**Kick-off: small soccer-playing humanoid robot**

Our college robotics laboratory needs a new robot for its own soccer team and for partner schools that order from us. We expect to build 20 a year, in small batches. It has two legs, two arms and a head, and it plays without remote control.

**What it must do**
- Walk in any direction, turn on the spot and kick a 50 mm ball with either foot.
- Find the ball with a camera in the head. The league allows cameras nowhere else.
- Push or steady a 60 g ball with either hand, at full reach.
- Get up unaided after falling on its front or its back.
- Fall from standing, many times in a match, without the camera taking the blow. That includes a fall after power is lost.

**Limits**
- Standing height 400 to 520 mm, arms down, wherever it looks.
- At most 3 kg, ready to play.
- Indoor play on short carpet or hard floor, dry, 10 to 35 °C.

**Power**
- Our chargers serve 14.8 V four-cell lithium-polymer packs with XT30 plugs. Stay with these.
- Play lasts 0.4 hours on one charge. Plan for an average draw of 38 W.
- Helpers change the pack at half-time without tools.
- A referee must be able to cut the motors by hand while the computer keeps running.

**Ownership**
- Students repair it between matches. Any joint motor must come out with hand tools, and a team should not have to carry more than two kinds of spare motor.

**Cost**
- Parts and outside work should stay under 5,000 euros per robot. There is no budget for dedicated tooling, and partner schools will ask for small changes from batch to batch.

Choice of processes and suppliers is open. Please bring a layout, the joint loads and a list of what remains to be tested.

The designer's answer:

**1. What a match asks of the joints**

I size everything for the full 3 kg, or 29.4 N. Four cases count: standing on one leg, the deep squat, getting up, and falling.

**2. Twenty axes, driven directly**

Each leg gets six axes, each arm three and the neck two. A five-axis leg without yaw would save two servos, but the robot could then turn only by scuffing its feet.

Belts or rods would let heavy motors sit in the trunk. They add parts to adjust between matches, and geared servos on the joints are strong enough to stand on one leg, as the sums below show. Two sizes cover all axes:

- Leg servo: 1.1 N m rated, 3.3 N m at stall.
- Arm servo: 0.33 N m rated, 1.0 N m at stall.

Using the leg servo everywhere would simplify spares, but it adds cost and mass where 0.33 N m is enough for play. Getting up asks more of the shoulders and is still open.

Torque needed, allowing 0.64 kg per leg:

- **Hip yaw:** no steady gravity load with the trunk upright.
- **Hip roll, one leg:** (1.72 kg × 32.5 mm + 0.64 kg × 65 mm) × 9.81 = 0.96 N m.
- **Hip pitch, trunk level on both hips:** 1.72 kg × 9.81 × 0.1 m / 2 = 0.84 N m.
- **Knee, one leg, bent 40°:** 29.4 N × 34 mm = 1.0 N m. In the deepest squat, 133° on two legs, it is 14.7 N × 92 mm = 1.35 N m, so that posture must be brief.
- **Ankle pitch:** 29.4 N × 35 mm = 1.03 N m on the toe edge, but 1.86 N m on the heel edge, again only briefly.
- **Ankle roll, on the side edge:** 29.4 N × 27 mm = 0.80 N m.
- **Shoulder pitch and roll, arm level with 60 g:** (0.215 kg × 70 mm + 0.06 kg × 225 mm to the ball's centre) × 9.81 = 0.28 N m.
- **Elbow:** about 0.12 N m.
- **Neck:** under 0.05 N m for a head of about 0.11 kg.

**3. Hip and ankle axes that cross**

Stacking the roll servo on the pitch servo parts their axes by at least 26 mm, since each case reaches 13 mm past its axis. Two such joints add 52 mm and use up nearly all the height limit. Instead the roll servo stands 38 mm behind the pitch servo, joined by two flat plates, so the axes cross. The same block serves upside down at the ankle.

The price is a long heel: the foot reaches 65 mm behind the ankle and 37 mm ahead. Thigh and shin are 101 and 100 mm long. The hips stand 65 mm apart, which leaves 6.4 mm between the 58.6 mm wide shin covers.

**4. Keeping the weight off the servo shafts**

Fifteen joints are forks, held by the servo's horn on one side and a ball-bearing idler on the other. Each idler wheel can be pushed in 0.7 mm, so a fork slides on without being spread. A loose pilot and a dowel locate each link on its horn by hand, so no press force reaches the gears.

Hip yaw has no room for a fork. Hanging the leg on the horn would put its 0.96 N m tilting moment into a 6 mm shaft. A thin four-point bearing, 25.4 × 34.92 mm, takes that moment, and four sliding pins pass only torque. Shoulder pitch and neck pan do hang on their horns, because their loads in play are small; a fall on an arm or the head does reach those shafts. What shock they bear is still to be asked of the servo's maker; if it is too little, these joints need a bearing like the hip's.

**5. A frame that needs no tooling**

Milled links cost more machine time, and printed ones would be bulkier round the servos. I choose 5052-H32 sheet, laser-cut, which bends to an inner radius of one thickness. Most links are 2 mm.

The hip yoke is 3 mm. With hip pitch stalled, its base carries 3.3 N m × 53/81 = 2.2 N m across two countersinks. The section there is 14.8 × 3²/6 = 22 mm³, so the stress is 98 MPa. In 2 mm sheet it would be 220 MPa, above the yield of about 190 MPa.

**6. Landing on the chest, not the camera**

The tilt axis crosses the pan axis under the middle of the head, 30 mm up on the neck yoke, so that throwing the head back takes the face behind the chest. The chest plate's inner face stands about 5 mm ahead of the side plates' front edges. It should give, then bear on them. The visor lies 2 mm below the face's skin.

This relies on the controller: on a forward fall it throws the head back and hollows the back by 5°. A fixed guard would protect without power, but would stand in the camera's view of a ball at the feet.

**7. Covers for 20 robots a year**

There are ten shapes of white cover. Moulds for them would break the cost aim and freeze the shapes. Printed PA12 needs none, and lets bosses, ribs and notches follow the frame. Walls are mostly 1.5 to 2.4 mm.

**8. Power, stop and cables**

A 1,100 mAh pack holds 14.8 × 1.1 = 16.3 Wh, or 0.43 h at 38 W. It slides out on the left, behind a door with two hooks and one thumb screw.

Two toggle switches stand on a shelf behind the neck: main power and servo stop. The logic has its own fuse and switch path, so it outlives a servo stop.

Seven bus chains carry at most three servos each. A leg chain draws 3 × 0.65 = 1.95 A at rated torque, behind a 3 A fuse. Where a lead crosses a joint, its loop is braided and tied at both ends, so no plug anchors it.

**Making**
- Frame plates and yokes: 5052 sheet, cut, bent where needed and anodised black. Pilot and dowel holes are reamed after bending.
- Yaw housings: cut from 6 mm plate, then turned and milled.
- Stubs, wheels, pilots, hubs and thrust rings: turned 6061-T6.
- Covers, battery tray, door and lead anchors: printed PA12. Visor: printed tinted resin.
- Sole and hand pads: rubber sheet. Battery pad: foam.
- Power, controller and inertial boards: FR4.
- Bought: 12 leg servos, 8 arm servos, bearings, computer, camera, microphone, pack, switches and fasteners.

**Assembly and service**
1. Screw the yaw servos to the pelvis plate; add tray, inertial board and battery socket.
2. Add the side plates with shoulder servos, then the shoulder plate with the neck servo.
3. Add back plate, switches and boards, then pack, door and chest plate.
4. Set the pins in the yaw horns and let them cure. Fit hub, bearing, housing, thrust ring and yoke. Tighten the housing while turning the hub, so that it centres.
5. Build legs and arms on the bench and slide them into their yokes.
6. Fit the head, plug and tie the remaining leads, and move every joint through its range. Sockets that end up buried are plugged earlier, as soon as their servo is in.
7. Close the covers, then store the joint zeros.

For repair, take off the cover, undo the fork's screws, draw out the dowel and the pilot, push in the idler wheel and slide the link off.

**Check against the brief**
- Height 400 to 520 mm: met, 446 mm looking level and 458 mm looking fully down.
- Mass 3 kg: to be tested. The planned figure is 2.3 kg; adding up the pieces gives nearer 2.6 kg.
- Walking, turning and kicking: to be tested. The two toe-outs together are limited to 30°, and the knee passes 98° only with hip or ankle bent. An ankle tipped about 45° and rolled about 25° at once can touch the foot cover, so the controller must bar that pair of angles.
- Camera in the head: met.
- Finding the ball and playing without remote control: to be tested on the robot's own computer, once the lens is chosen.
- 60 g at full reach: met, 0.28 of 0.33 N m.
- Getting up from front and back: to be tested. A hand carrying a quarter of the weight exceeds the shoulder's rated torque beyond a 45 mm lever, so the shoulders will be overloaded for seconds. The back is the less certain case. At that load the servo stalls at 1.0 N m / 7.35 N = 136 mm, and the arm reaches further. Both motions must be worked out with shorter levers, or the shoulders need the leg servo.
- Falls with power: to be tested. Drops must show that the head gets back in time, that the chest plate survives and that the shoulder and neck shafts do too.
- Falls without power: missed. A head that looks level or down lands on its face before the chest. Before release, the head front needs a rubber bumper that takes that blow, clear of the camera's view, of the microphone's opening in the brow and, with the head fully down, of chest and shoulder plate. With the head fully down, the chin clears the shoulder plate by only about 2 mm, so the rubber must sit higher on the face. Its shape and thickness have to be worked out from the blow and from the lens's angle of view, which isn't set yet. Unpowered drops must show what shock still reaches the camera through its bracket.
- Indoor use: to be tested for grip and servo heat. There are no seals.
- 14.8 V pack with XT30: met.
- 0.4 h: missed by the sum; the real draw is still to be tested. Full discharge of a fresh pack gives 0.43 h, which leaves only 7% for cut-off and ageing, and the usual 80% discharge gives 0.34 h. Before release, the pack must grow to about 1,500 mAh (14.8 × 1.5 × 0.8 / 38 = 0.47 h), which adds some 50 g and needs a larger bay in the trunk. At the same length and width, such a pack is about 22 × 1.5 / 1.1 = 30 mm high, and the neck servo leaves 23.5 mm. Shoulders and neck must rise by about 8 mm, which the height limit allows, but hatch, door, trunk plates, covers and leads have to be worked out again with them. The model doesn't have either change yet: it still has the 1,100 mAh pack in its smaller bay, and no bumper on the head.
- Pack change without tools: met, with the left arm raised.
- Separate motor stop: met. Without brakes, the robot sags when it is used.
- Motors out with hand tools, two kinds of spare: met. A spare for hip yaw needs its four pins bonded in beforehand.
- Cost: not costed. Tool-free sheet and printing, and smaller servos in arms and neck, serve it. Quotes for parts and outside work must be added up against the 5,000 euros before release.

design.py (build123d, millimetres) builds the pieces and their assembly, and ends with product, the parts list, where each made piece names the folder of its shop programs. Its other words: bodies: what moves as one, the first standing still; joins: how the copies of a body hold; joints: a tree, each at 0 in the pose drawn; holds_by: the pair that keeps a setting, or hand, or load; loose: taken away before the rest moves; order: each copy with the way it comes from, and how far; show: about six seconds of the product at work; beside: lies by the product; prop: only held or worked on; yearly: how many are made in a year; spec: the ratings, loads, sizes and flows of such a product; drives: what moves each axis; tools: tool points with their payload; balances: it walks, flies, swims or balances; harnesses: wires and cables with their ends, holds and runs, cut to length. Part 1 of 3:

FILE: design.py
"""Kid-size soccer humanoid: twenty bus servos in a black aluminium frame, under white covers."""

import math
from collections import defaultdict
from contextlib import contextmanager
from functools import cache

from build123d import *


# Each link is drawn upright about its own joint: x to the robot's left, y to its back, z up.
# An outline lists corners (u, v), or (u, v, radius) where the corner is rounded.

# ---- Skeleton
ANKLE_H, SHIN_L, THIGH_L = 29, 100, 101
HIP_X = 32.5
SHOULDER_X, SHOULDER_Y, SHOULDER_Z = 73, 6, 115
SHOULDER_DROP = 8  # the roll axis lies below the pitch axis
UPPER_ARM_L, ELBOW_OUT = 67, 3  # the elbow is set out, so that a hanging arm swings clear of trunk and thigh
NECK_H, HEAD_RISE = 30, 20  # the tilt axis crosses the pan axis under the head's middle, so that the face swings back behind the chest
STANCE = (-25, 9, 0)  # where the floor lies under the right ankle
BALL_D, BALL_AT = 50, (44, -102)
POSE = {  # degrees from the upright stance, right-handed about x, y or z
    "neck pan": 0, "neck tilt": 50,
    "right shoulder pitch": 3, "right shoulder roll": 19, "right elbow": -4,
    "left shoulder pitch": 1, "left shoulder roll": -14, "left elbow": -2,
    "right hip yaw": 0, "right hip roll": -5.5, "right hip pitch": -10, "right knee": 11, "right ankle pitch": -1, "right ankle roll": 12.5,
    "left hip yaw": 1, "left hip roll": -6, "left hip pitch": -4, "left knee": 38, "left ankle pitch": -33, "left ankle roll": 4,
}

# ---- Stock and holes
SHEET, THIN, THICK = 2, 1.5, 3  # aluminium; each bend's inner radius is one thickness
WALL, PRINT_PLAY = 1.5, 0.3  # printed covers
M2, M2_CLEAR, M2_HEAD_ROOM = 2, 2.2, 4.6
M25, M25_CLEAR, M25_HEAD_ROOM = 2.5, 2.7, 5
M3, M3_CLEAR = 3, 3.5
CLEAR, SUNK_HEAD = {M2: M2_CLEAR, M25: M25_CLEAR}, {M2: 4.5, M25: 5.6}  # ISO 10642
TAPPING_PILOT, TAPPING_CLEAR, PILOT_DEPTH = 1.7, 2.4, 5.1
BOSS_D = 7
TIE_SLOT, TIE_PITCH, ANCHOR_FOOT = (4.5, 2), 6, (19, 5.5)
LEAD_R, BRAID_R, LOOM_R = 1.6, 2, 2.7  # the middle of a tied lead off its plate: bare, in braid, and two in one braid

# ---- Servos: output along z, tail toward -y. Horn: 22 across, four M2 on a 16 circle
HORN_D, HORN_T, HORN_PCD, HORN_CHAMFER = 22, 3, 16, 0.5
HORN_RECESS, HORN_RECESS_H, SHAFT_THREAD = 7, 2, 6  # the horn's screw goes into the shaft
# A pilot centres each link in its horn's recess, and a dowel clocks it. Both slip in by hand, so that no press works against a servo
PILOT_HOLE, PILOT_FLANGE, PILOT_FLANGE_T = 8, 10, 1  # H7; the horn's screw holds the pilot
PILOT_NOSE, PILOT_SINK, PRESS, SLIP = HORN_RECESS_H - 0.2, 1.5, 0.03, 0.03
DOWEL_D, DOWEL_L, DOWEL_GRIP = 2, 6, 1.5  # it is set in thread locker, and stands out to be drawn
DOWEL_HOLE = DOWEL_D + 0.02  # reamed to slip
HORN_FACE = 21  # from the servo's middle; the idler lies as far the other way
HORN_PASS = 22.6
LAND, COLLAR_H, SHAFT_D, SHAFT_L = 16, 1.5, 6, 10
SERVO_HEAD, SERVO_THREAD, SIDE_HOLE_Z, HEAD_ROW, MID_ROW = 13, 5.5, 7, 4, 14
LEG = dict(name="Leg servo", half=16, tail=37, corner=5, hole_x=12.5, tail_row=33.5, socket=24, groove=12, mouth=11, collar=22)
ARM = dict(name="Arm servo", half=10.5, tail=33, corner=4, hole_x=7.5, tail_row=30, socket=22, groove=11, mouth=7.5, collar=20)
EH_SOCKET = (9.7, 4, 4.6)  # JST EH, three pins
PH_SOCKET, PH_HEADER_H = (10, 4.7, 4.6), 6  # JST PH, four pins
HORN_HOLES = [(HORN_PCD / 2 * math.cos(math.radians(a)), HORN_PCD / 2 * math.sin(math.radians(a))) for a in range(45, 360, 90)]
DOWEL_ASIDE, DOWEL_UP, _, DOWEL_DOWN = CROSS_HOLES = [(HORN_PCD / 2 * u, HORN_PCD / 2 * v) for u, v in ((1, 0), (0, 1), (-1, 0), (0, -1))]

# ---- Idlers: flanged ball bearing MF128
BEARING_BORE, BEARING_D, BEARING_W, BEARING_FLANGE_D, BEARING_FLANGE_T = 8, 12, 3.5, 13.6, 0.8
INNER_RING_D, OUTER_RING_BORE = 9.4, 9.8
STUB_SEAT_D, WHEEL_SEAT_D = BEARING_BORE - 0.02, BEARING_D - 0.01  # f7, on which the inner ring slides, and M7
BEARING_LIFT = HORN_FACE - HORN_T - BEARING_FLANGE_T - LAND
IDLER_FLOAT = 0.7  # the wheel is pushed in so far while the fork goes on; its screws then draw it out to the fork's leg
STUB_SHOULDER_H = BEARING_LIFT - IDLER_FLOAT
STUB_L, STUB_FLOOR, LEAD_IN = STUB_SHOULDER_H + BEARING_W, 2.8, 0.3
IDLER_SEAT, IDLER_SEAT_H, SPIGOT_L = 5, 1.2, 1  # recess in the servo's back, on its axis
TOMMY_D, TOMMY_DEPTH = 1.2, 2.5  # a pin in the wheel's rim turns its threads to the fork's holes
ROLL_SEAT, ROLL_SPIGOT_L, ROLL_STUB_BORE = 6, THICK - 0.2, 3  # reamed hole in the idler plate

# ---- Hip and ankle block, drawn as at the hip
ROLL_Y = 38  # middle of the roll servo, behind the pitch axis
BLOCK_PLATE = [(-16, -10.5, 1.5), (-16, -18, 3), (8, -37, 3), (16, -37, 2), (16, -17.5, 1), (49, -17.5, 3), (49, 7.5, 3), (16, 7.5, 3), (4, -10.5)]
BLOCK_HOLES = [(-LEG["hole_x"], -MID_ROW), (LEG["hole_x"], -MID_ROW), (LEG["hole_x"], -LEG["tail_row"]),
               (ROLL_Y - SIDE_HOLE_Z, HEAD_ROW), (ROLL_Y - SIDE_HOLE_Z, -MID_ROW), (ROLL_Y + SIDE_HOLE_Z, -MID_ROW)]
HIP_TIE = (ROLL_Y + 12, -LEG["socket"])  # over the roll servo's groove
HIP_TIE_TAB = [(45, -10), (45, -30.5, 2), (54.5, -30.5, 2), (54.5, -16, 4), (49, -10)]
IDLER_PLATE = [(-12, 9, 8), (-12, -37, 3), (12, -37, 3), (12, 9, 8)]
IDLER_PLATE_HOLES = [(x, -z) for x in (-SIDE_HOLE_Z, SIDE_HOLE_Z) for z in (MID_ROW, LEG["tail_row"])]
SOCKET_WINDOW, FINGER_WINDOW, KNEE_WINDOW = (8, 14), (18, 12), (28, 14)

# ---- Yokes
YOKE_W, EYE_R = 26, 11
YOKE_FRONT, YOKE_BACK = -HORN_FACE - THICK, ROLL_Y + HORN_FACE
HIP_YOKE_H = 28

# ---- Hip yaw: a four-point ball bearing, 1 x 1 3/8 x 3/16 inch, carries the leg; the horn only turns it, by four sliding pins
YAW_BORE, YAW_D, YAW_W, YAW_INNER_D, YAW_OUTER_BORE = 25.4, 34.92, 4.76, 28.7, 31.6
NIP = 0.2  # each ring stands so far out of its seat, and is still clamped when it is 0.13 narrow
HORN_FLOAT = 0.3  # between the horn's face and the hub, so that no weight reaches the servo's shaft
YAW_HOUSING_D, YAW_HOUSING_T, YAW_SEAT_D, YAW_SEAT_H, YAW_LIP_D = 39, 6, YAW_D + 0.02, YAW_W - NIP, 32.5  # H7
YAW_HOUSING_H = YAW_HOUSING_T - NIP  # as faced
YAW_HOUSING = [(10.5, -24, 3), (12, -12), (16, 0), (16, 24, 3)]  # narrow in front, for the raised thigh
YAW_SCREWS, YAW_PASS = [(k * x, y) for k in (-1, 1) for x, y in ((6.5, -20), (12.5, 20))], 29
YAW_SCREW_HOLE, YAW_SCREW_SINK = 2.6, 1.9  # the housing floats by 0.3 under pan heads until horn, hub and bearing have centred it
HORN_LIFT = 3.5  # of the horn's face over the yoke
HUB_FLOOR, HUB_SHOULDER = HORN_LIFT - HORN_FLOAT, HORN_LIFT + HORN_T  # heights over the yoke
HUB_D, HUB_BORE, HUB_FLANGE_D, HUB_FLANGE_T, HUB_SPIGOT_L = YAW_BORE - 0.02, 5, YAW_PASS - 1, 1, 2  # g6
HUB_PIN_HOLE = DOWEL_D + 0.05  # reamed; the room takes up the 0.04 by which the hole patterns of horn and hub may differ
RING_D, RING_BORE, RING_T = 28.5, YAW_BORE + 0.1, HUB_SHOULDER - YAW_W

# ---- Thigh and shin
THIGH_WEB, SHIN_WEB = -LEG["half"], -18.5  # inner faces
THIGH_SIDE = [(-11, 11, 10.9), (-11, -49, 2), (-18, -49), (-18, -91), (-12, -91, 2), (16.5, -68.5, 6), (16.5, -58, 10), (11, -40, 10), (11, 11, 10.9)]  # its rear corner stops the shin just past the knee's range
SHIN_SIDE = [(-11, 11, 10.9), (-11, -9, 4), (-15, -17, 1), (-20.5, -17), (-20.5, -51), (-15, -51, 1), (-11, -62, 6), (-11, -111, 10.9), (11, -111, 10.9), (11, 11, 10.9)]
THIGH_SLOT, SHIN_SLOT = ((1, -42), 44, 10), ((0, -50), 62, 9)  # middle, length, width
KNEE_WEB_HOLES = [(x, -z - THIGH_L) for x, z in IDLER_PLATE_HOLES]
KNEE_SPACER_AT = (LEG["hole_x"], LEG["tail_row"] - THIGH_L)
THIGH_TIE_Z, SHIN_TIE_Z, PLUG_PASS, PLUG_PASS_Z = -54, -34, (12, 5), -61.5
SHIN_TIE_TURN = 30  # the lead crosses the web, so that it winds like a spring to the knee and to the ankle
KNEE_FIN, KNEE_TIE = [(16, 31), (18.5, 18, 2), (27.5, 18, 2), (27.5, 30, 4), (18, 36), (16, 36)], (23, LEG["socket"])  # about the knee, behind its servo's socket
RAIL_X, RAIL_Y = 10.5, -LEG["half"] - THICK  # leads are tied round the idler plate's rail, over the servo's groove
THIGH_COVER_SCREWS = [(-12, -55), (12, -55)]
SHIN_COVER_SCREWS = [(x, z) for x in (-11, 11) for z in (-24, -45)]
THIGH_RIB, SHIN_RIB = (-8, -15), (-4, -84)  # y, z of the ribs by which the cheeks bear on the frame
RIB_L, RIB_PLAY = 22, 0.15  # the cheeks spring by what the print strays
THIGH_HALF, SHIN_HALF, SHIN_WALL, CALF_STEP = 26.5, 29.3, 2, 0.6
THIGH_FRONT = [(10, -23), (-45, -24), (-106, -23)]  # z, y of the bowed front
SHIN_FRONT = [(2, -25.5), (-45, -27), (-104, -25)]
COVER_R = 5
THIGH_COVER_SIDE = [(-26, -20, 10), (-20, -3, 12), (-11, 8, 10), (6, 8, 10), (15, -4, 20), (23, -30, 40), (24, -54, 40), (15, -80, 30), (10, -103, 10), (-17, -101, 8), (-26, -90, 2)]
SHIN_COVER_SIDE = [(-28, -14, 2), (-17, -2, 6), (1, -3, 6), (10, -21, 8), (31, -40, 6), (39, -69, 20), (20.5, -101, 8), (-7, -101, 8), (-21, -91, 8), (-28, -68, 10)]
THIGH_NOTCH = [(23, 12), (23, -23, 1), (17, -23, 2), (17, -48, 5)]  # one half
THIGH_KNEE_NOTCH = [(20.5, -110), (20.5, -91, 2)]
SHIN_KNEE_NOTCH = [(21, 5), (21, -14, 2)]
SHIN_NOTCH = [(24, -110), (24, -71, 2), (17, -66, 2), (17, -51, 4)]
CALF_CREASE = [(-12, 5), (-6, -110), (50, -110), (50, 5)]

# ---- Foot, about the ankle
PAD_T, FOOT_H, FOOT_BEVEL = 1, 10, 2.5
FOOT_HALF, TOE_Y, HEEL_Y, FOOT_CORNER = 29, -37, 65, 9
SOLE_Z = PAD_T - ANKLE_H
ANKLE_YOKE_H = ANKLE_H - PAD_T - SHEET
FOOT_OPENING = [(18, -28, 6), (18, 62, 3)]
FOOT_YOKE_SCREWS = [(x, y) for x in (-8, 8) for y in (-15, 50)]
FOOT_COVER_SCREWS = [(x, y) for x in (-22, 22) for y in (-16, 46)]
INSERT_D, INSERT_L = 3, 4

# ---- Trunk, about the point midway between the hips
TRUNK_HALF = HIP_X + LEG["half"]  # inner faces of the side plates
YAW_Z = HIP_YOKE_H + HORN_LIFT + HORN_FACE
PELVIS_Z, TRAY_Z, TOP_Z = YAW_Z - LAND - SHEET, YAW_Z + LAND, SHOULDER_Z + ARM["half"]
NECK_Z = TOP_Z - LAND + HORN_FACE
SHOULDER_YOKE_H = SHOULDER_X - HIP_X - HORN_FACE
FRONT_Y, BACK_Y = -24, 43  # front edge of the side plates, and outer face of their flanges
PELVIS = [(18.5, -14, 3), (22.5, -24, 3), (42.5, -24, 3), (TRUNK_HALF, -10, 5), (TRUNK_HALF, 37.5, 2)]  # cut back in front, for the raised thighs
PELVIS_WINDOW = [(8, -6, 4), (8, 24, 4)]
SIDE_PLATE = [(FRONT_Y, 39, 2), (-15, PELVIS_Z, 2), (BACK_Y, PELVIS_Z), (BACK_Y, 48), (39, 48), (39, 110), (BACK_Y, 110), (BACK_Y, 120), (39, 120),
              (39, 127.5, 2), (20, 127.5, 10), (14, 130, 10), (-5, 130, 8), (-20, 117, 8), (FRONT_Y, 106, 8)]
SIDE_WINDOW = [(-12, 69, 2), (25, 69, 2), (25, 78, 2), (33.5, 78, 2), (33.5, 93, 2), (-12, 93, 2)]
HATCH = [(-12, 69, 2), (40, 69, 2), (40, 102, 2), (22, 102, 2), (18, 93, 2), (-12, 93, 2)]  # on the left: for the pack, and for finger and thumb at its plug
HATCH_RAIL = [(38, 58), (45, 65, 4), (45, 106, 3), (38, 106)]
SIDE_YAW_HOLES = [(y, YAW_Z + z) for y in (-HEAD_ROW, MID_ROW) for z in (-SIDE_HOLE_Z, SIDE_HOLE_Z)]
SIDE_SHOULDER_HOLES = [(SHOULDER_Y + y, SHOULDER_Z + z) for y in (MID_ROW, ARM["tail_row"]) for z in (-ARM["hole_x"], ARM["hole_x"])]
PELVIS_HOLES = [(k * HIP_X + x, y) for k in (-1, 1) for x in (-LEG["hole_x"], LEG["hole_x"]) for y in (MID_ROW, LEG["tail_row"])]
TRAY = [(48, -18, 2), (48, 37, 1), (36, 37, 1), (34, 41, 1)]
TRAY_HOLES = [(x, y) for x, y in PELVIS_HOLES if y > MID_ROW]
TOP_PLATE = [(TRUNK_HALF, -8.5, 2), (TRUNK_HALF, 39.5, 2), (18, 39.5, 1), (18, 29, 3), (11, 29, 3), (11, 39.5, 1)]
TOP_NECK_HOLES = [(x, SHOULDER_Y + y) for x in (-ARM["hole_x"], ARM["hole_x"]) for y in (MID_ROW, ARM["tail_row"])]
TOP_SHOULDER_HOLES = [(k * HIP_X + x, SHOULDER_Y + y) for k in (-1, 1) for x in (-SIDE_HOLE_Z, SIDE_HOLE_Z) for y in (-HEAD_ROW, ARM["tail_row"])]
CHEST_CURVE = [(-30, 35), (-31.5, 70), (-31, 98), (-27.5, 114), (-20.5, 124), (-13.5, 127.5)]
CHEST_FRONT = [(50, 38.5, 1.5), (53, 95, 120), (51, 119, 20), (45, 131)]
CHEST_WALL = 2
CHEST_SCREWS, CHEST_LUG = [(-18, 45), (-18, 100)], (16, 9)  # through the side plates into lugs
FLANGE_X = 36  # where the side plates' flanges end

# ---- Back
LOOM_EAR_X, LOOM_EAR = 29, [(BACK_Y, PELVIS_Z), (71, PELVIS_Z, 5), (71, 48, 2), (BACK_Y, 48)]  # an ear, bent back, holds each leg's loom behind the hip yoke's sweep
LOOM_TIE, LOOM_RAKE = (64.5, 42), 20
BACK_PLATE = [(LOOM_EAR_X + 2 * SHEET, 50, 0.9), (LOOM_EAR_X + 2 * SHEET, PELVIS_Z), (47, PELVIS_Z, 3), (47, 133, 6)]
CAMERA_TIE, NECK_TIE, NECK_TIE_LEAN = (-10.5, 137), (-22, 137), 20  # the loops lean away from the head's tip
TIE_TAB = [(-29, 131), (-3, 131), (-3, 142.5, 3), (-29, 142.5, 3)]
BACK_FACE = BACK_Y + SHEET
BACK_SCREWS = [(x, z) for x in (-40, 40) for z in (41, SHOULDER_Z)]
BACK_WINDOWS = [[(14, 53, 3), (14, 63, 3)], [(35, 69, 3), (35, 98, 3)]]
HOUSING = [(47, 51, 6), (47, 133, 6)]
HOUSING_DEPTH, HOUSING_R = 26, 4
HOUSING_SCREWS = [(-41.5, 56.5), (41.5, 56.5), (-41.5, 127.5), (41.5, 127.5)]
VENT, VENT_PITCH, VENT_COUNT, VENT_ROWS = (22, 2.5), 6, 11, (76, 112)
HOUSING_NOTCH = [(-17, 40), (-17, 60, 4), (1.5, 60, 2), (1.5, 68.5, 1), (32.5, 68.5, 1), (32.5, 40)]  # for the camera's lead and the switches
LOOM_NOTCH = [(17, 40), (17, 68, 3), (34, 68, 3), (34, 40)]
SHELF, SHELF_Z = [(-0.5, BACK_Y), (34.5, BACK_Y), (34.5, 69, 3), (-0.5, 69, 3)], 135  # the back plate's top, bent over the housing
SWITCHES = [(6.5, 61), (27.5, 61)]  # main and stop stand upright on it, in the open, also when the robot has fallen
SWITCH_HOLE = 6.2
BOARD_T, BOARD_LIFT, BOARD_CORNER = 1.6, 4, 1
POWER_BOARD = dict(size=(88, 30), at=(0, 76), holes=[(-41, -12), (41, -12), (-41, 8), (41, 8)])
POWER_PORTS = {"battery": ("J1", (27, 1.5)), "switches": ("J2", (-1, 11)), "left hip": ("J3", (-18, -11)), "right hip": ("J4", (18, -11)),
               "left arm": ("J5", (-29, 11)), "right arm": ("J6", (29, 11)), "neck": ("J7", (-14, 11)), "controller": ("J8", (16.5, 11)),
               "left knee": ("J9", (-30, -11)), "right knee": ("J10", (30, -11)), "left yaw": ("J11", (-6, -11)), "right yaw": ("J12", (6, -11))}
BATTERY_PADS, BATTERY_PAD_HOLE = 6, 2.15
CONTROLLER_PORTS = {"power": ("J1", (0, -11.5)), "computer": ("J2", (-12.5, 5)), "inertial": ("J3", (-12, -5))}
CONTROLLER = dict(size=(32, 32), at=(-21, 114), holes=[(x, y) for x in (-13, 13) for y in (-12, 13)])
COMPUTER = dict(size=(40, 32), at=(17, 114), holes=[(x, y) for x in (-17, 17) for y in (-12, 13)])
COMPUTER_SOCKETS = {"link": (7, -11), "camera": (-7, -11)}
INERTIAL = dict(size=(32, 13), at=(0, 35), holes=[(-13, 0), (13, 0)])
INERTIAL_PORT = ("J1", (-6, 0))
BATTERY, BATTERY_Y, BATTERY_Z, BATTERY_PLAY, TRAY_RIM = (75, 35, 22), 6.5, TRAY_Z + WALL, 0.5, 8
PACK_LEAD = (14.5, 84)  # where the pack's own lead leaves its end
INLET, INLET_BODY, XT30_SOCKET, XT30_PITCH, XT30_CUP = (33.5, 33, 85), (7, 12, 8.5), (5.4, 10.4, 6.1), 5, (2.6, 2.5)  # XT30: its mouth faces the door
INLET_WALL, INLET_TIE_X = [(3, 26), (25, 26), (25, 28), (3, 28)], 9
DOOR, DOOR_SCREW, DOOR_PAD_AT, DOOR_CUP = [(-23, 66, 3), (44, 66, 6), (44, 104, 3), (20, 104, 3), (16, 96, 3), (-23, 96, 3)], (-18, 81), (1, 81), (19, 18)
DOOR_BLISTER, DOOR_HOOKS, DOOR_HOOK = ((28, 84.5), (28, 15), 3.5), (75, 95), (5, 2.5)  # middle, size and rise over the lead; heights; width and lap
THUMB_D, THUMB_H, THUMB_L, THUMB_GROOVES = 12, 2.5, 6, 34  # DIN 653 M3
CLINCH_HOLE, CLINCH_SHANK, CLINCH_D, CLINCH_H = 4.2, 0.9, 6.3, 1.5
BATTERY_PAD, FOAM_T, FOAM_FITTED = (16, 15), 3, 2.1

# ---- Arm: upper arm about the shoulder, forearm about the elbow; drawn for the left side
SHOULDER_YOKE_LEG = [(-SHOULDER_YOKE_H, 10), (-12, 10, 5), (11, -1.5, 10), (11, -19, 10.9), (-7, -19, 8), (-13.5, -10, 3), (-SHOULDER_YOKE_H, -10)]
ELBOW_AHEAD = LAND - ARM["half"]  # the elbow's axis and the upper arm's plates lie under the covers
ARM_LINK_SIDE = [(17.5, -26), (17.5, -39), (12, -39, 1), (5, -56.5, 3), (-16, -56.5, 2), (-16, -33.5, 2), (4, -33.5, 3), (11, -26, 2)]
ARM_LINK_TONGUE = [(-10.5, -27), (10.5, -27), (10.5, -24.5, 0.7), (24.5, -24.5, 3), (24.5, -13.5, 3), (12, -13.5, 2), (10, -10.5, 1.5), (-10.5, -10.5, 1.5)]
ARM_TIE, SHOULDER_TIE, SHOULDER_TIE_TURN = (20.5, -19), (43, 29), 35
ROLL_HOLES = [(x, -z) for x in (-ARM["hole_x"], ARM["hole_x"]) for z in (MID_ROW, ARM["tail_row"])]
ELBOW_HOLES = [(x - ELBOW_AHEAD, -z - UPPER_ARM_L) for x, z in ROLL_HOLES]
ARM_STRAP = [(10.5, -10.5, 1), (10.5, -30, 3), (10.5 + ELBOW_OUT, -34, 3), (10.5 + ELBOW_OUT, -74.5, 3), (ELBOW_OUT - 10.5, -74.5, 3), (ELBOW_OUT - 10.5, -37, 3), (-10.5, -33, 3), (-10.5, -10.5, 1)]
STRAP_HOLES = [(ELBOW_OUT + x, z - UPPER_ARM_L) for x, z in [(SIDE_HOLE_Z, ARM["tail_row"]), *((-SIDE_HOLE_Z, row) for row in (ARM["tail_row"], MID_ROW, -HEAD_ROW))]]
SPINE_WEB = 17.5  # right behind the elbow, so that the inner leg ends above the thigh
SPINE_OUTER = [(-11, 16.5, 10), (-11, -20, 30), (-1, -96, 4), (9, -96, 4), (13.5, -2, 1), (19.5, -2), (19.5, 11.5), (13, 11.5, 2), (7, 16.5, 6)]
SPINE_INNER = [(-11.5, 11.5, 11.4), (-11.5, -11.5, 11.4), (9, -11.5, 9), (13.5, -2, 1), (19.5, -2), (19.5, 11.5)]
SHELL_SCREWS = [(-6.5, -24), (1, -46), (4, -88)]  # from inside
SHELL_TOP_SCREW = (0, 12.5)  # from outside, under the notch
FOREARM_ROWS = [(41, 25.5, -15.5, 15), (0, 28, -15.5, 23.5), (-30, 29, -15.5, 26), (-60, 29.5, -15.5, 27), (-88, 29, -15, 26), (-109, 26.5, -13, 23), (-122, 20, -8, 16)]  # z, outer x, front y, back y
FOREARM_R = 7
FOREARM_OPEN = [(-40, 45), (20.5, 45), (20.5, -28), (-6, -28, 1), (-16, -48, 6), (0, -78, 20), (7, -108, 20), (9, -140), (-40, -140)]
FOREARM_NOTCH = [(-8, 45), (-8, 26, 2), (9, 26, 2), (9, 45)]
WRIST_BAND = [(10, -14.6), (-2, -14.6, 10), (-16.5, -10, 6), (-16.5, 22, 6), (-2, 25.8, 10), (10, 25.8)]
WRIST_Z = (-73, -50)
ELBOW_COVER = [(18.5, 40, 1), (13, 40, 3), (10, 26, 10), (2, 17, 10), (-1, 0, 20), (-5.5, -26.5, 1), (18.5, -26.5, 0.5)]
HAND_PAD = [(-3, -87, 3), (16, -83, 2), (17, -110, 10), (15, -125, 4), (6, -125, 4), (-3, -101, 6)]  # it stands proud of the shell at the inner edge and the tip
HAND_PAD_Y, HAND_PAD_T, HAND_POINT = 18, 6, (1.5, -113)

# ---- Head shells, about their middle, looking level
HEAD_PROFILE = [(0, -41), (16, -38), (28.5, -27.5), (35, -11), (35, 4), (30.5, 18), (22.5, 30), (14, 40), (7.5, 50), (2, 60)]  # radius, height toward the tip
HEAD_TIP_H, HEAD_RAKE = 61.5, 80  # the tip's axis leans back by the rake
FACE_WALL, HEAD_WALL, HEAD_SPLIT, HEAD_LIP, LIP_PLAY = 2.4, 1.6, -4, 2, 0.25
NECK_OPENING = [(-6, -8), (-47, -31), (0, -70), (70, -20), (32, -2)]
NECK_OPENING_HALF = 25.5
VISOR = [(0, 13, 2), (-17, 18, 25), (-27.5, 16, 1), (-26.5, 6.5, 12), (-14, -3, 30), (0, -10, 3), (14, -3, 30), (26.5, 6.5, 12), (27.5, 16, 1), (17, 18, 25)]
VISOR_SINK, VISOR_LAP, VISOR_BACK, VISOR_END, GLUE_GAP = 2, 2, 3.6, -13, 0.1  # sunk, so that brow and chin guard it
WINDOW_RIM_R = 0.5  # the window's rim is rounded, so that it prints whole where it meets the skin at a slant
MIC_D, MIC_H, MIC_RISE, MIC_SEAT, MIC_PORT = 9.7, 4.5, 40, 36.5, 8.5
HEAD_SCREWS, HEAD_BOSS_D = [(-29.5, -3), (29.5, -3)], 6
FACE_SCREWS = [(k * x, z) for k in (-1, 1) for x, z in ((20.5, -5.5), (11, 22.5))]  # from behind, through the camera bracket

# ---- Inside the head, about the tilt axis; the servo's tail points up
BRACKET_FACE = -ARM["half"] - SHEET
BRACKET = [(17.5, 6.5, 2), (17.5, 11, 1), (24, 11, 3), (24, 18, 3), (17.5, 28, 6), (17.5, 41, 4), (14, 46, 2), (7, 46, 2), (7, 33, 1)]  # notched for the camera's socket
BRACKET_HOLES = [(x, z) for x in (-SIDE_HOLE_Z, SIDE_HOLE_Z) for z in (MID_ROW, ARM["tail_row"])]
CAMERA = dict(size=(32, 32), at=(0, 23.5), holes=[(x, y) for x in (-14, 14) for y in (-14, 14)])  # M12 board camera
CAMERA_SOCKET, CAMERA_MIC_PADS, LENS_D, LENS_H = (0, 13), (0, -12.5), 14, 13
CAMERA_LIFT, LENS_PORT = 3, LENS_D + 1  # a face that gives passes over the lens
HEAD_FIN = [(10.5, 27.5), (14, 14, 2), (24, 14, 2), (26, 37, 2), (17, 37, 2), (10.5, 32.5)]  # behind the tilt servo's tail, for the ties of both leads
HEAD_TIES, HEAD_TIE_TURN = {"tilt": (19, 20), "camera": (21, 31)}, -20

# ---- Toggle switch M6, with the short lever, which the head's tip clears
TOGGLE_D, TOGGLE_BUSH, TOGGLE_CASE, TOGGLE_PIVOT, TOGGLE_REACH, TOGGLE_TILT = 6, 9, (13.2, 7.9, 9.7), 6.9, 8, 12.5
TOGGLE_LUGS, TOGGLE_LUG, TOGGLE_NUT, TOGGLE_NUT_H = (-4.7, 0), (0.8, 2, 4.2), 8, 2

X, Y, Z = Vector(1, 0, 0), Vector(0, 1, 0), Vector(0, 0, 1)
UP = (Align.CENTER, Align.CENTER, Align.MIN)
CUT, KEEP = Mode.SUBTRACT, Mode.INTERSECT
THROUGH = 200
PLAN = Plane((0, 0, 0), x_dir=Y, z_dir=-Z)  # sketch plane with (y, x) coordinates


# ---------------------------------------------------------------- Sketches

def side(x=0):
    """Sketch plane with (y, z) coordinates; it extrudes toward +x."""
    return Plane.YZ.offset(x)


def front(y=0):
    """Sketch plane with (x, z) coordinates; it extrudes toward -y."""
    return Plane.XZ.offset(-y)


def level(z=0):
    return Plane.XY.offset(z)


def both_halves(half):
    return [*half, *((-u, *rest) for u, *rest in reversed(half))]


def outline(plane, corners, grow=0):
    if sum(a[0] * b[1] - b[0] * a[1] for a, b in zip(corners, [*corners[1:], corners[0]])) < 0:
        corners = corners[::-1]
    with BuildSketch(plane) as sketch:
        Polygon(*[c[:2] for c in corners], align=None)
        for u, v, radius in (c for c in corners if len(c) == 3):
            fillet(sketch.vertices().sort_by_distance((u, v, 0))[0], radius)
        if grow:
            offset(amount=grow)
    return sketch.sketch


def circles(plane, centres, d):
    with BuildSketch(plane) as sketch:
        with Locations(*centres):
            Circle(d / 2)
    return sketch.sketch


def windows(plane, centres, width, height, radius=2):
    with BuildSketch(plane) as sketch:
        with Locations(*centres):
            RectangleRounded(width, height, radius)
    return sketch.sketch


def slots(plane, centres, length, width, rotation=90):
    with BuildSketch(plane) as sketch:
        with Locations(*centres):
            SlotOverall(length, width, rotation=rotation)
    return sketch.sketch


def tie_slots(plane, u, v, turn=90):
    """For a cable tie round a lead that runs at that angle to the plane's first axis."""
    off = Vector(0, TIE_PITCH / 2).rotate(Axis.Z, turn)
    return slots(plane, [(u - off.X, v - off.Y), (u + off.X, v + off.Y)], *TIE_SLOT, turn)


def sunk_holes(plane, centres, way, d, depth):
    """The room for countersunk screws that come from that way."""
    rim, r = SUNK_HEAD[d] / 2, CLEAR[d] / 2
    with BuildPart(mode=Mode.PRIVATE) as hole:
        revolve(outline(front(), [(0, 0), (rim, 0), (r, r - rim), (r, -depth), (0, -depth)]), Axis.Z)
    return [Plane(plane.from_local_coords(centre), z_dir=way) * hole.part for centre in centres]


def horn_pattern(plane, *centres, dowel=DOWEL_DOWN):
    with BuildSketch(plane) as sketch:
        with Locations(*centres):
            Circle(PILOT_HOLE / 2)
            with Locations(*HORN_HOLES):
                Circle(M2_CLEAR / 2)
            with Locations(dowel):
                Circle(DOWEL_HOLE / 2)
    return sketch.sketch


def channel(plane, u0, u1, floor, tip, t=SHEET):
    """Section of a bent U with inner faces at u0, u1 and v = floor; its legs end at v = tip."""
    back = floor - math.copysign(t, tip - floor)
    return outline(plane, [(u0, tip), (u0, floor, t), (u1, floor, t), (u1, tip), (u1 + t, tip), (u1 + t, back, 2 * t), (u0 - t, back, 2 * t), (u0 - t, tip)])


def yoke_leg(plane, width, base):
    """A leg from its base at v = base to a round end about the origin."""
    end = -math.copysign(width / 2, base)
    return outline(plane, both_halves([(width / 2, base), (width / 2, end, width / 2 - 0.1)]))


def foot_outline(z, grow=0):
    c = FOOT_CORNER
    return outline(level(z), both_halves([(FOOT_HALF - c, TOE_Y, c), (FOOT_HALF, TOE_Y + c, c), (FOOT_HALF, HEEL_Y - c, c), (FOOT_HALF - c, HEEL_Y, c)]), grow)


def cover_sections(rows, half, inset=0):
    depth = 90
    return [windows(level(z), [(0, y + depth / 2)], 2 * (half - inset), depth - 2 * inset, COVER_R - inset) for z, y in rows]


def forearm_sections(inset=0):
    width = 60
    rows = [*FOREARM_ROWS[:-1], (FOREARM_ROWS[-1][0] + inset, *FOREARM_ROWS[-1][1:])]
    return [windows(level(z), [(x - width / 2, (y0 + y1) / 2)], width - 2 * inset, y1 - y0 - 2 * inset, FOREARM_R - inset) for z, x, y0, y1 in rows]


# ---------------------------------------------------------------- Covers

@cache
def teardrop(inset=0):
    """The head's outer form, or the form that lies so far inside it."""
    ends = [X, Vector(-1, 2).normalized()]
    skin = Edge.make_spline([Vector(r, h) for r, h in HEAD_PROFILE], tangents=ends)
    points = [skin @ t + (skin % t).rotate(Axis.Z, 90) * inset for t in (k / 16 for k in range(17))]
    points = [Vector(0, points[0].Y), *(p for p in points[1:] if p.X > 1)]
    with BuildPart() as form:
        with BuildSketch(Plane.XZ):
            with BuildLine():
                Spline(*points, tangents=ends)
                Polyline(points[-1], (0, points[-1].Y + HEAD_TIP_H - HEAD_PROFILE[-1][1]), points[0])
            make_face()
        revolve(axis=Axis.Z)
    return form.part.rotate(Axis.Z, 90).rotate(Axis.X, -HEAD_RAKE)


def head_layer(outer, inner, region, reach=THROUGH):
    """What lies between two depths under the head's skin, in front of a sketch."""
    with BuildPart() as layer:
        add(teardrop(outer))
        extrude(region, reach, mode=KEEP)
        add(teardrop(inner), mode=CUT)
    return layer.part


def mic_plane(distance):
    way = (-Y).rotate(Axis.X, -MIC_RISE)
    return Plane(way * distance, x_dir=X, z_dir=way)


def make_head_front():
    with BuildPart() as room:
        add(teardrop(FACE_WALL))
        extrude(circles(front(HEAD_SPLIT + 1), HEAD_SCREWS, HEAD_BOSS_D), THROUGH, mode=CUT)
        extrude(circles(front(BRACKET_FACE), FACE_SCREWS, HEAD_BOSS_D - 1), THROUGH, mode=CUT)
        extrude(circles(mic_plane(MIC_SEAT - MIC_H), [(0, 0)], MIC_D + 2 * WALL), THROUGH, mode=CUT)
    with BuildPart() as face:
        add(teardrop())
        add(room.part, mode=CUT)
        split(bisect_by=front(HEAD_SPLIT), keep=Keep.TOP)
        extrude(outline(front(VISOR_END), VISOR), THROUGH, mode=CUT)
        skin = face.faces().sort_by(SortBy.AREA)[-1]
        fillet([edge for edge in face.edges(Select.NEW) if edge in skin.edges()], WINDOW_RIM_R)
        extrude(outline(side(), NECK_OPENING), NECK_OPENING_HALF, both=True, mode=CUT)
        extrude(circles(mic_plane(MIC_SEAT), [(0, 0)], MIC_D + PRINT_PLAY), -MIC_H - 1, mode=CUT)
        extrude(circles(mic_plane(MIC_SEAT), [(0, 0)], MIC_PORT), THROUGH, mode=CUT)
        extrude(circles(front(HEAD_SPLIT), HEAD_SCREWS, TAPPING_PILOT), PILOT_DEPTH, mode=CUT)
        extrude(circles(front(BRACKET_FACE), FACE_SCREWS, TAPPING_PILOT), PILOT_DEPTH, mode=CUT)
    return face.part


def make_head_back():
    with BuildPart() as room:
        add(teardrop(HEAD_WALL))
        extrude(circles(front(HEAD_SPLIT - 1), HEAD_SCREWS, M25_HEAD_ROOM + 2.4), -THROUGH, mode=CUT)
    with BuildPart() as back:
        add(teardrop())
        add(room.part, mode=CUT)
        split(bisect_by=front(HEAD_SPLIT), keep=Keep.BOTTOM)
        crown = both_halves([(30, 20), (30, 50)])  # a lip under the crown locates the front half
        add(head_layer(HEAD_WALL / 2, FACE_WALL + HEAD_WALL, outline(front(HEAD_SPLIT + HEAD_LIP), crown), HEAD_LIP))
        add(head_layer(FACE_WALL + LIP_PLAY + 0.6, FACE_WALL + HEAD_WALL + 0.3, outline(front(HEAD_SPLIT + HEAD_LIP), crown), 2 * HEAD_LIP))
        extrude(outline(side(), NECK_OPENING), NECK_OPENING_HALF, both=True, mode=CUT)
        extrude(circles(front(HEAD_SPLIT + SHEET), HEAD_SCREWS, M25_HEAD_ROOM), -THROUGH, mode=CUT)
        extrude(circles(front(HEAD_SPLIT), HEAD_SCREWS, TAPPING_CLEAR), -SHEET, mode=CUT)
    return back.part


def make_visor():
    with BuildPart() as visor:
        add(head_layer(VISOR_SINK, VISOR_BACK, outline(front(VISOR_END + VISOR_LAP), VISOR, VISOR_LAP)))
        with BuildPart(mode=CUT):  # the rim steps back, to be bonded behind the face
            Box(THROUGH, THROUGH, THROUGH)
            add(teardrop(FACE_WALL + GLUE_GAP), mode=CUT)
            extrude(outline(front(VISOR_END - PRINT_PLAY), VISOR, -PRINT_PLAY), THROUGH, mode=CUT)
        extrude(circles(front(), [(0, CAMERA["at"][1] - HEAD_RISE)], LENS_PORT), THROUGH, mode=CUT)
    return visor.part


def make_chest_plate():
    with BuildPart() as chest:
        with BuildSketch(side()):
            with BuildLine():
                arcs = [ThreePointArc(*CHEST_CURVE[:3])]
                for point in CHEST_CURVE[3:]:
                    arcs.append(TangentArc(arcs[-1] @ 1, point, tangent=arcs[-1] % 1))
                inner = [ThreePointArc(*[arc @ t + (arc % t).rotate(Axis.Z, -90) * CHEST_WALL for t in (0, 0.5, 1)]) for arc in arcs]
                Line(arcs[0] @ 0, inner[0] @ 0)
                Line(arcs[-1] @ 1, inner[-1] @ 1)
            make_face()
        extrude(amount=THROUGH / 2, both=True)
        extrude(outline(front(), both_halves(CHEST_FRONT)), THROUGH, mode=KEEP)
        lugs = [(y - (CHEST_LUG[0] - CHEST_LUG[1]) / 2, z) for y, z in CHEST_SCREWS]
        for k in (-1, 1):
            extrude(windows(side(k * TRUNK_HALF), lugs, *CHEST_LUG, 0.5), -k * BOSS_D)
            extrude(circles(side(k * TRUNK_HALF), CHEST_SCREWS, TAPPING_PILOT), -k * PILOT_DEPTH, mode=CUT)
    return chest.part


def make_back_housing():
    rear = BACK_FACE + HOUSING_DEPTH
    vents = [((k - (VENT_COUNT - 1) / 2) * VENT_PITCH, z) for k in range(VENT_COUNT) for z in VENT_ROWS]
    with BuildPart() as housing:
        extrude(outline(front(BACK_FACE), both_halves(HOUSING)), -HOUSING_DEPTH)
        fillet(housing.faces().sort_by(Axis.Y)[-1].edges(), HOUSING_R)
        with BuildPart(mode=CUT) as room:
            extrude(outline(front(BACK_FACE), both_halves(HOUSING), -WALL), WALL - HOUSING_DEPTH)
            fillet(room.faces().sort_by(Axis.Y)[-1].edges(), HOUSING_R - WALL)
            extrude(windows(front(BACK_FACE), [(x + math.copysign(2, x), z + math.copysign(2, z - VENT_ROWS[0])) for x, z in HOUSING_SCREWS], 11, 11, 3.5), -HOUSING_DEPTH, mode=CUT)
        extrude(circles(front(BACK_FACE + THICK), HOUSING_SCREWS, M2_HEAD_ROOM), -THROUGH, mode=CUT)
        extrude(circles(front(BACK_FACE), HOUSING_SCREWS, M2_CLEAR + 0.2), -THICK, mode=CUT)
        extrude(slots(front(rear), vents, *VENT), WALL, mode=CUT)
        extrude(outline(level(HOUSING[1][1]), HOUSING_NOTCH), -HOUSING_R, mode=CUT)
        for k in (-1, 1):
            extrude(outline(level(HOUSING[0][1]), [(k * x, *rest) for x, *rest in LOOM_NOTCH]), HOUSING_R, mode=CUT)
    return housing.part


def make_thigh_cover():
    web = THIGH_WEB - SHEET
    with BuildPart() as cover:
        loft(cover_sections(THIGH_FRONT, THIGH_HALF))
        with BuildPart(mode=CUT):
            loft(cover_sections(THIGH_FRONT, THIGH_HALF, WALL))
            extrude(circles(front(web), THIGH_COVER_SCREWS, BOSS_D + 2), THROUGH, mode=CUT)
            extrude(slots(front(web), [(x * 1.25, z - 22) for x, z in THIGH_COVER_SCREWS], 24, WALL), THROUGH, mode=CUT)  # ribs that bear on the frame
            for k in (-1, 1):
                extrude(slots(side(k * (HORN_FACE + SHEET + RIB_PLAY)), [THIGH_RIB], RIB_L, SHEET, 0), k * THROUGH, mode=CUT)
        extrude(outline(side(), THIGH_COVER_SIDE), THROUGH, both=True, mode=KEEP)
        for notch in (THIGH_NOTCH, THIGH_KNEE_NOTCH):
            extrude(outline(front(), both_halves(notch)), THROUGH, mode=CUT)
        extrude(circles(front(web), THIGH_COVER_SCREWS, M2_CLEAR + 0.2), THROUGH, mode=CUT)
        extrude(circles(front(web - 4), THIGH_COVER_SCREWS, M2_HEAD_ROOM), THROUGH, mode=CUT)
    return cover.part


def make_shin_cover():
    web = SHIN_WEB - SHEET
    with BuildPart() as cover:
        loft(cover_sections(SHIN_FRONT, SHIN_HALF))
        with BuildPart(mode=CUT):
            loft(cover_sections(SHIN_FRONT, SHIN_HALF, SHIN_WALL))
            extrude(circles(front(web), SHIN_COVER_SCREWS, BOSS_D), THROUGH, mode=CUT)
            for k in (-1, 1):
                extrude(slots(side(k * (HORN_FACE + SHEET + RIB_PLAY)), [SHIN_RIB], RIB_L, SHEET, 0), k * THROUGH, mode=CUT)
        extrude(outline(side(), SHIN_COVER_SIDE), THROUGH, both=True, mode=KEEP)
        for notch in (SHIN_NOTCH, SHIN_KNEE_NOTCH):
            extrude(outline(front(), both_halves(notch)), THROUGH, mode=CUT)
        for k in (-1, 1):
            extrude(outline(side(k * (SHIN_HALF - CALF_STEP)), CALF_CREASE), k * WALL, mode=CUT)
        extrude(circles(front(web), SHIN_COVER_SCREWS, TAPPING_PILOT), PILOT_DEPTH, mode=CUT)
    return cover.part


def make_foot_cover():
    seat, top = SOLE_Z + SHEET, FOOT_H - ANKLE_H
    with BuildPart() as foot:
        extrude(foot_outline(SOLE_Z), top - SOLE_Z)
        fillet(foot.faces().sort_by(Axis.Z)[-1].edges(), FOOT_BEVEL)
        extrude(foot_outline(SOLE_Z, -WALL), SHEET, mode=CUT)  # the sole plate lies in this rebate
        with BuildPart(mode=CUT):
            extrude(foot_outline(seat, -WALL - 1), top - seat - WALL)
            extrude(windows(level(seat), [(x + math.copysign(2, x), y) for x, y in FOOT_COVER_SCREWS], BOSS_D + 4, BOSS_D, 3), FOOT_H, mode=CUT)
        extrude(outline(level(seat), both_halves(FOOT_OPENING)), FOOT_H, mode=CUT)
        extrude(circles(level(seat), FOOT_COVER_SCREWS, INSERT_D), INSERT_L + 1, mode=CUT)
    return foot.part


@cache
def make_left_forearm_shell():
    spine = HORN_FACE + SHEET
    with BuildPart() as shell:
        loft(forearm_sections())
        with BuildPart(mode=CUT):
            loft(forearm_sections(WALL))
            extrude(circles(side(spine), [SHELL_TOP_SCREW, *SHELL_SCREWS], BOSS_D), THROUGH, mode=CUT)
            extrude(outline(front(HAND_PAD_Y), HAND_PAD), -THROUGH, mode=CUT)  # land for the hand pad
        extrude(outline(front(), FOREARM_OPEN), THROUGH, both=True, mode=CUT)
        extrude(outline(side(), FOREARM_NOTCH), THROUGH, mode=CUT)
        with BuildPart():
            extrude(outline(level(WRIST_Z[0]), WRIST_BAND), WRIST_Z[1] - WRIST_Z[0])
            extrude(outline(level(WRIST_Z[0]), WRIST_BAND, -WALL), WRIST_Z[1] - WRIST_Z[0], mode=CUT)
            split(bisect_by=side(WRIST_BAND[0][0] - 2 * WALL), keep=Keep.BOTTOM)
        extrude(outline(front(HAND_PAD_Y), HAND_PAD, GLUE_GAP), HAND_PAD_T + GLUE_GAP, mode=CUT)  # the pad passes through the tip
        extrude(circles(side(spine), SHELL_SCREWS, TAPPING_PILOT), PILOT_DEPTH, mode=CUT)
        extrude(circles(side(spine), [SHELL_TOP_SCREW], M2_CLEAR + 0.2), THICK, mode=CUT)
        extrude(circles(side(spine + THICK), [SHELL_TOP_SCREW], M2_HEAD_ROOM), THROUGH, mode=CUT)
    return shell.part


def make_right_forearm_shell():
    return mirror(make_left_forearm_shell(), Plane.YZ)


@cache
def make_left_elbow_cover():
    """The forearm's front above the elbow rides on the upper arm, so that the elbow can fold."""
    face, seat = FOREARM_ROWS[0][2], -ARM["half"] - THIN
    with BuildPart() as cover:
        extrude(outline(front(face), ELBOW_COVER), face - seat)
    return cover.part


def make_right_elbow_cover():
    return mirror(make_left_elbow_cover(), Plane.YZ)


def make_hand_pad():
    with BuildPart() as pad:
        extrude(outline(level(), HAND_PAD), HAND_PAD_T)
    return pad.part


def make_sole_pad():
    with BuildPart() as pad:
        extrude(foot_outline(-ANKLE_H, -WALL - PRINT_PLAY), PAD_T)
        extrude(circles(level(-ANKLE_H), FOOT_COVER_SCREWS, M25_HEAD_ROOM), PAD_T, mode=CUT)
    return pad.part


# ---------------------------------------------------------------- Leg frames

def make_sole_plate():
    with BuildPart() as sole:
        extrude(foot_outline(SOLE_Z, -WALL - PRINT_PLAY), SHEET)
        extrude(windows(level(SOLE_Z), [(0, (YOKE_FRONT + YOKE_BACK) / 2)], YOKE_W - 6, 50, 5), SHEET, mode=CUT)
        extrude(circles(level(SOLE_Z), FOOT_YOKE_SCREWS, M2), SHEET, mode=CUT)
        add(sunk_holes(level(SOLE_Z), FOOT_COVER_SCREWS, -Z, M2, SHEET), mode=CUT)
    return sole.part


def make_ankle_yoke():
    with BuildPart() as yoke:
        extrude(channel(side(), YOKE_FRONT, YOKE_BACK, SHEET - ANKLE_YOKE_H, YOKE_W), YOKE_W, both=True)
        extrude(yoke_leg(front(), YOKE_W, -ANKLE_YOKE_H), THROUGH, both=True, mode=KEEP)
        extrude(horn_pattern(front(), (0, 0)), THROUGH, both=True, mode=CUT)
        extrude(circles(level(-ANKLE_YOKE_H), FOOT_YOKE_SCREWS, M2_CLEAR), SHEET, mode=CUT)
    return yoke.part


def make_hip_yoke():
    with BuildPart() as yoke:
        extrude(channel(side(), YOKE_FRONT, YOKE_BACK, HIP_YOKE_H - THICK, -YOKE_W, THICK), YOKE_W, both=True)
        extrude(yoke_leg(front(), YOKE_W, HIP_YOKE_H), THROUGH, both=True, mode=KEEP)
        extrude(horn_pattern(front(), (0, 0), dowel=DOWEL_UP), THROUGH, both=True, mode=CUT)
        extrude(circles(level(HIP_YOKE_H), [(0, 0)], PILOT_HOLE), -THICK, mode=CUT)
        add(sunk_holes(level(HIP_YOKE_H - THICK), HORN_HOLES, -Z, M25, THICK), mode=CUT)
    return yoke.part


def make_block_plate():
    with BuildPart() as plate:
        extrude(outline(side(), BLOCK_PLATE), SHEET)
        extrude(circles(side(), [(0, 0)], HORN_PASS + 1), SHEET, mode=CUT)
        extrude(circles(side(), BLOCK_HOLES, M2_CLEAR), SHEET, mode=CUT)
    return plate.part


def make_hip_plate():
    """The outer block plate of a hip, with a tab to tie the leg's loom to."""
    with BuildPart() as plate:
        add(make_block_plate())
        extrude(outline(side(), HIP_TIE_TAB), SHEET)
        extrude(circles(side(), BLOCK_HOLES, M2_CLEAR), SHEET, mode=CUT)
        extrude(tie_slots(side(), *HIP_TIE, 0), SHEET, mode=CUT)
    return plate.part

def make_idler_plate():
    seat = front(-LEG["half"])
    with BuildPart() as plate:
        extrude(outline(seat, IDLER_PLATE), THICK)
        extrude(windows(seat, [(0, -LEG["socket"])], *FINGER_WINDOW), THICK, mode=CUT)
        extrude(circles(seat, IDLER_PLATE_HOLES, M2_CLEAR), THICK, mode=CUT)
        extrude(circles(seat, [(0, 0)], ROLL_SEAT), THICK, mode=CUT)
    return plate.part


def make_thigh_frame():
    web = front(THIGH_WEB)
    with BuildPart() as frame:
        extrude(channel(level(), -HORN_FACE, HORN_FACE, THIGH_WEB, YOKE_W), THROUGH, both=True)
        extrude(outline(side(), THIGH_SIDE), THROUGH, both=True, mode=KEEP)
        extrude(horn_pattern(side(), (0, 0)), THROUGH, both=True, mode=CUT)
        extrude(slots(side(), THIGH_SLOT[:1], *THIGH_SLOT[1:]), THROUGH, both=True, mode=CUT)
        extrude(circles(side(), [KNEE_SPACER_AT], M2_CLEAR), THROUGH, both=True, mode=CUT)
        extrude(circles(web, KNEE_WEB_HOLES, M2_CLEAR), SHEET, mode=CUT)
        extrude(windows(web, [(0, LEG["socket"] - THIGH_L)], *KNEE_WINDOW), SHEET, mode=CUT)
        extrude(tie_slots(web, 0, THIGH_TIE_Z), SHEET, mode=CUT)
        extrude(windows(web, [(0, PLUG_PASS_Z)], *PLUG_PASS, 1), SHEET, mode=CUT)
        extrude(circles(web, THIGH_COVER_SCREWS, M2), SHEET, mode=CUT)
    return frame.part


def make_shin_frame():
    web = front(SHIN_WEB)
    with BuildPart() as frame:
        extrude(channel(level(), -HORN_FACE, HORN_FACE, SHIN_WEB, YOKE_W), THROUGH, both=True)
        extrude(outline(side(), SHIN_SIDE), THROUGH, both=True, mode=KEEP)
        extrude(horn_pattern(side(), (0, 0)), THROUGH, both=True, mode=CUT)
        extrude(horn_pattern(side(), (0, -SHIN_L), dowel=DOWEL_UP), THROUGH, both=True, mode=CUT)
        extrude(slots(side(), SHIN_SLOT[:1], *SHIN_SLOT[1:]), THROUGH, both=True, mode=CUT)
        extrude(tie_slots(web, 0, SHIN_TIE_Z, SHIN_TIE_TURN), SHEET, mode=CUT)
        extrude(circles(web, SHIN_COVER_SCREWS, TAPPING_CLEAR), SHEET, mode=CUT)
    return frame.part


def stub_blank(spigot_d, spigot_l):
    with BuildPart() as stub:
        Cylinder(INNER_RING_D / 2, STUB_SHOULDER_H, align=UP)
        Cylinder(STUB_SEAT_D / 2, STUB_L, align=UP)
        extrude(circles(level(), [(0, 0)], spigot_d), -spigot_l)
        rims = stub.edges().filter_by(GeomType.CIRCLE).sort_by(Axis.Z)
        chamfer([rims[0], rims[-1]], LEAD_IN)
    return stub.part


def make_idler_stub():
    with BuildPart() as stub:
        add(stub_blank(IDLER_SEAT - SLIP, SPIGOT_L))
        extrude(circles(level(), [(0, 0)], M25_CLEAR), STUB_L, both=True, mode=CUT)
        extrude(circles(level(STUB_FLOOR), [(0, 0)], M25_HEAD_ROOM), STUB_L, mode=CUT)
    return stub.part


def make_roll_stub():
    with BuildPart() as stub:
        add(stub_blank(ROLL_SEAT + PRESS, ROLL_SPIGOT_L))
        Hole(ROLL_STUB_BORE / 2)
    return stub.part


def make_idler_wheel():
    with BuildPart() as wheel:
        Cylinder(HORN_D / 2, HORN_T, align=UP)
        chamfer(wheel.edges().filter_by(GeomType.CIRCLE), HORN_CHAMFER)
        Hole(WHEEL_SEAT_D / 2)
        chamfer(wheel.edges().group_by(Axis.Z)[-1].sort_by(SortBy.RADIUS)[0], LEAD_IN)
        with Locations(*HORN_HOLES):
            Hole(M2 / 2)
        extrude(circles(side(HORN_D / 2), [(0, HORN_T / 2)], TOMMY_D), -TOMMY_DEPTH, mode=CUT)
    return wheel.part


def make_horn_pilot():
    """Its flange lies under z = 0, and its nose points up."""
    grip = level(-PILOT_FLANGE_T)
    with BuildPart() as pilot:
        Cylinder((PILOT_HOLE - SLIP) / 2, PILOT_NOSE, align=UP)
        chamfer(pilot.edges().sort_by(Axis.Z)[-1], LEAD_IN)
        Cylinder((HORN_RECESS - SLIP) / 2, SHEET + PILOT_NOSE, align=UP)
        chamfer(pilot.edges().sort_by(Axis.Z)[-1], LEAD_IN)
        extrude(circles(grip, [(0, 0)], PILOT_FLANGE), PILOT_FLANGE_T)
        Hole(M25_CLEAR / 2)
        extrude(circles(grip, [(0, 0)], M25_HEAD_ROOM), PILOT_SINK, mode=CUT)
    return pilot.part


def make_hip_hub():
    """A cup that slides on the horn. The yoke, at z = 0, draws the thrust ring and the bearing's inner ring up against its flange.
    Four pins, set in the horn, slide in its floor; any hub goes on any horn."""
    under, flange = level(NIP), level(HUB_SHOULDER)
    with BuildPart() as hub:
        extrude(circles(under, [(0, 0)], HUB_D), HUB_SHOULDER - NIP)
        chamfer(hub.edges().sort_by(Axis.Z)[0], LEAD_IN)
        extrude(circles(under, [(0, 0)], PILOT_HOLE - SLIP), -HUB_SPIGOT_L - NIP)
        chamfer(hub.edges().sort_by(Axis.Z)[0], LEAD_IN)
        extrude(circles(flange, [(0, 0)], HUB_FLANGE_D), HUB_FLANGE_T)
        extrude(circles(flange, [(0, 0)], HORN_D + SLIP), HUB_FLOOR - HUB_SHOULDER, mode=CUT)
        extrude(circles(flange, [(0, 0)], HORN_D + SLIP), HUB_FLANGE_T, taper=-45, mode=CUT)
        Hole(HUB_BORE / 2)
        extrude(circles(level(), HORN_HOLES, M25), HUB_FLOOR, mode=CUT)
        with Locations(level(HUB_FLOOR)), Locations(*CROSS_HOLES):
            CounterSinkHole(HUB_PIN_HOLE / 2, HUB_PIN_HOLE / 2 + LEAD_IN, counter_sink_angle=90)
    return hub.part


def yaw_housing_blank(height, bore):
    with BuildPart() as blank:
        extrude(outline(level(), both_halves(YAW_HOUSING)), height)
        Cylinder(YAW_HOUSING_D / 2, height, align=UP)
        Hole(bore / 2)
    return blank.part


def make_yaw_housing():
    """Its lip draws the bearing's outer ring up against the pelvis plate."""
    with BuildPart() as housing:
        add(yaw_housing_blank(YAW_HOUSING_H, YAW_LIP_D))
        extrude(circles(level(YAW_HOUSING_H), [(0, 0)], YAW_SEAT_D), -YAW_SEAT_H, mode=CUT)
        chamfer(housing.faces().sort_by(Axis.Z)[-1].inner_wires()[0].edges(), LEAD_IN)
        extrude(circles(level(), YAW_SCREWS, YAW_SCREW_HOLE), YAW_HOUSING_H, mode=CUT)
        extrude(circles(level(), YAW_SCREWS, M2_HEAD_ROOM), YAW_SCREW_SINK, mode=CUT)
    return housing.part


def make_thrust_ring():
    with BuildPart() as ring:
        Cylinder(RING_D / 2, RING_T, align=UP)
        Hole(RING_BORE / 2)
        chamfer(ring.edges().group_by(Axis.Z)[-1], LEAD_IN)
    return ring.part


# ---------------------------------------------------------------- Trunk frame

def make_pelvis_plate():
    under = level(PELVIS_Z)
    with BuildPart() as plate:
        extrude(outline(under, both_halves(PELVIS)), SHEET)
        extrude(outline(under, both_halves(PELVIS_WINDOW)), SHEET, mode=CUT)
        extrude(circles(under, [(-HIP_X, 0), (HIP_X, 0)], YAW_PASS), SHEET, mode=CUT)
        extrude(circles(under, [(k * HIP_X + x, y) for k in (-1, 1) for x, y in YAW_SCREWS], M2), SHEET, mode=CUT)
        add(sunk_holes(under, PELVIS_HOLES, -Z, M2, SHEET), mode=CUT)
    return plate.part


@cache
def side_plate():
    inside = side(TRUNK_HALF)
    with BuildPart() as plate:
        extrude(channel(PLAN, -THROUGH, BACK_Y - SHEET, TRUNK_HALF, FLANGE_X), -THROUGH)
        extrude(outline(side(), SIDE_PLATE), THROUGH, mode=KEEP)
        extrude(outline(inside, SIDE_WINDOW), SHEET, mode=CUT)  # from the right, a finger pushes the pack out
        extrude(windows(inside, [((MID_ROW - HEAD_ROW) / 2, YAW_Z)], *SOCKET_WINDOW[::-1]), SHEET, mode=CUT)
        extrude(circles(inside, [(SHOULDER_Y, SHOULDER_Z)], HORN_PASS), SHEET, mode=CUT)
        extrude(circles(inside, SIDE_YAW_HOLES + SIDE_SHOULDER_HOLES, M2_CLEAR), SHEET, mode=CUT)
        extrude(circles(inside, CHEST_SCREWS, TAPPING_CLEAR), SHEET, mode=CUT)
        extrude(circles(front(BACK_Y), BACK_SCREWS, M2), SHEET, mode=CUT)
    return plate.part


def make_left_side_plate():
    with BuildPart() as plate:
        add(side_plate())
        extrude(outline(side(TRUNK_HALF), HATCH_RAIL), SHEET)
        extrude(outline(side(TRUNK_HALF), HATCH), SHEET, mode=CUT)
        extrude(circles(side(TRUNK_HALF), [DOOR_SCREW], CLINCH_HOLE), SHEET, mode=CUT)
    return plate.part


def make_right_side_plate():
    return mirror(side_plate(), Plane.YZ)


def make_shoulder_plate():
    under = level(TOP_Z)
    with BuildPart() as plate:
        extrude(outline(under, both_halves(TOP_PLATE)), SHEET)
        extrude(circles(under, [(0, SHOULDER_Y)], HORN_PASS), SHEET, mode=CUT)
        extrude(windows(under, [(k * HIP_X, SHOULDER_Y + ARM["socket"]) for k in (-1, 1)], *SOCKET_WINDOW), SHEET, mode=CUT)
        extrude(circles(under, TOP_NECK_HOLES + TOP_SHOULDER_HOLES, M2_CLEAR), SHEET, mode=CUT)
        for k in (-1, 1):
            extrude(tie_slots(under, k * SHOULDER_TIE[0], SHOULDER_TIE[1], k * SHOULDER_TIE_TURN), SHEET, mode=CUT)
    return plate.part
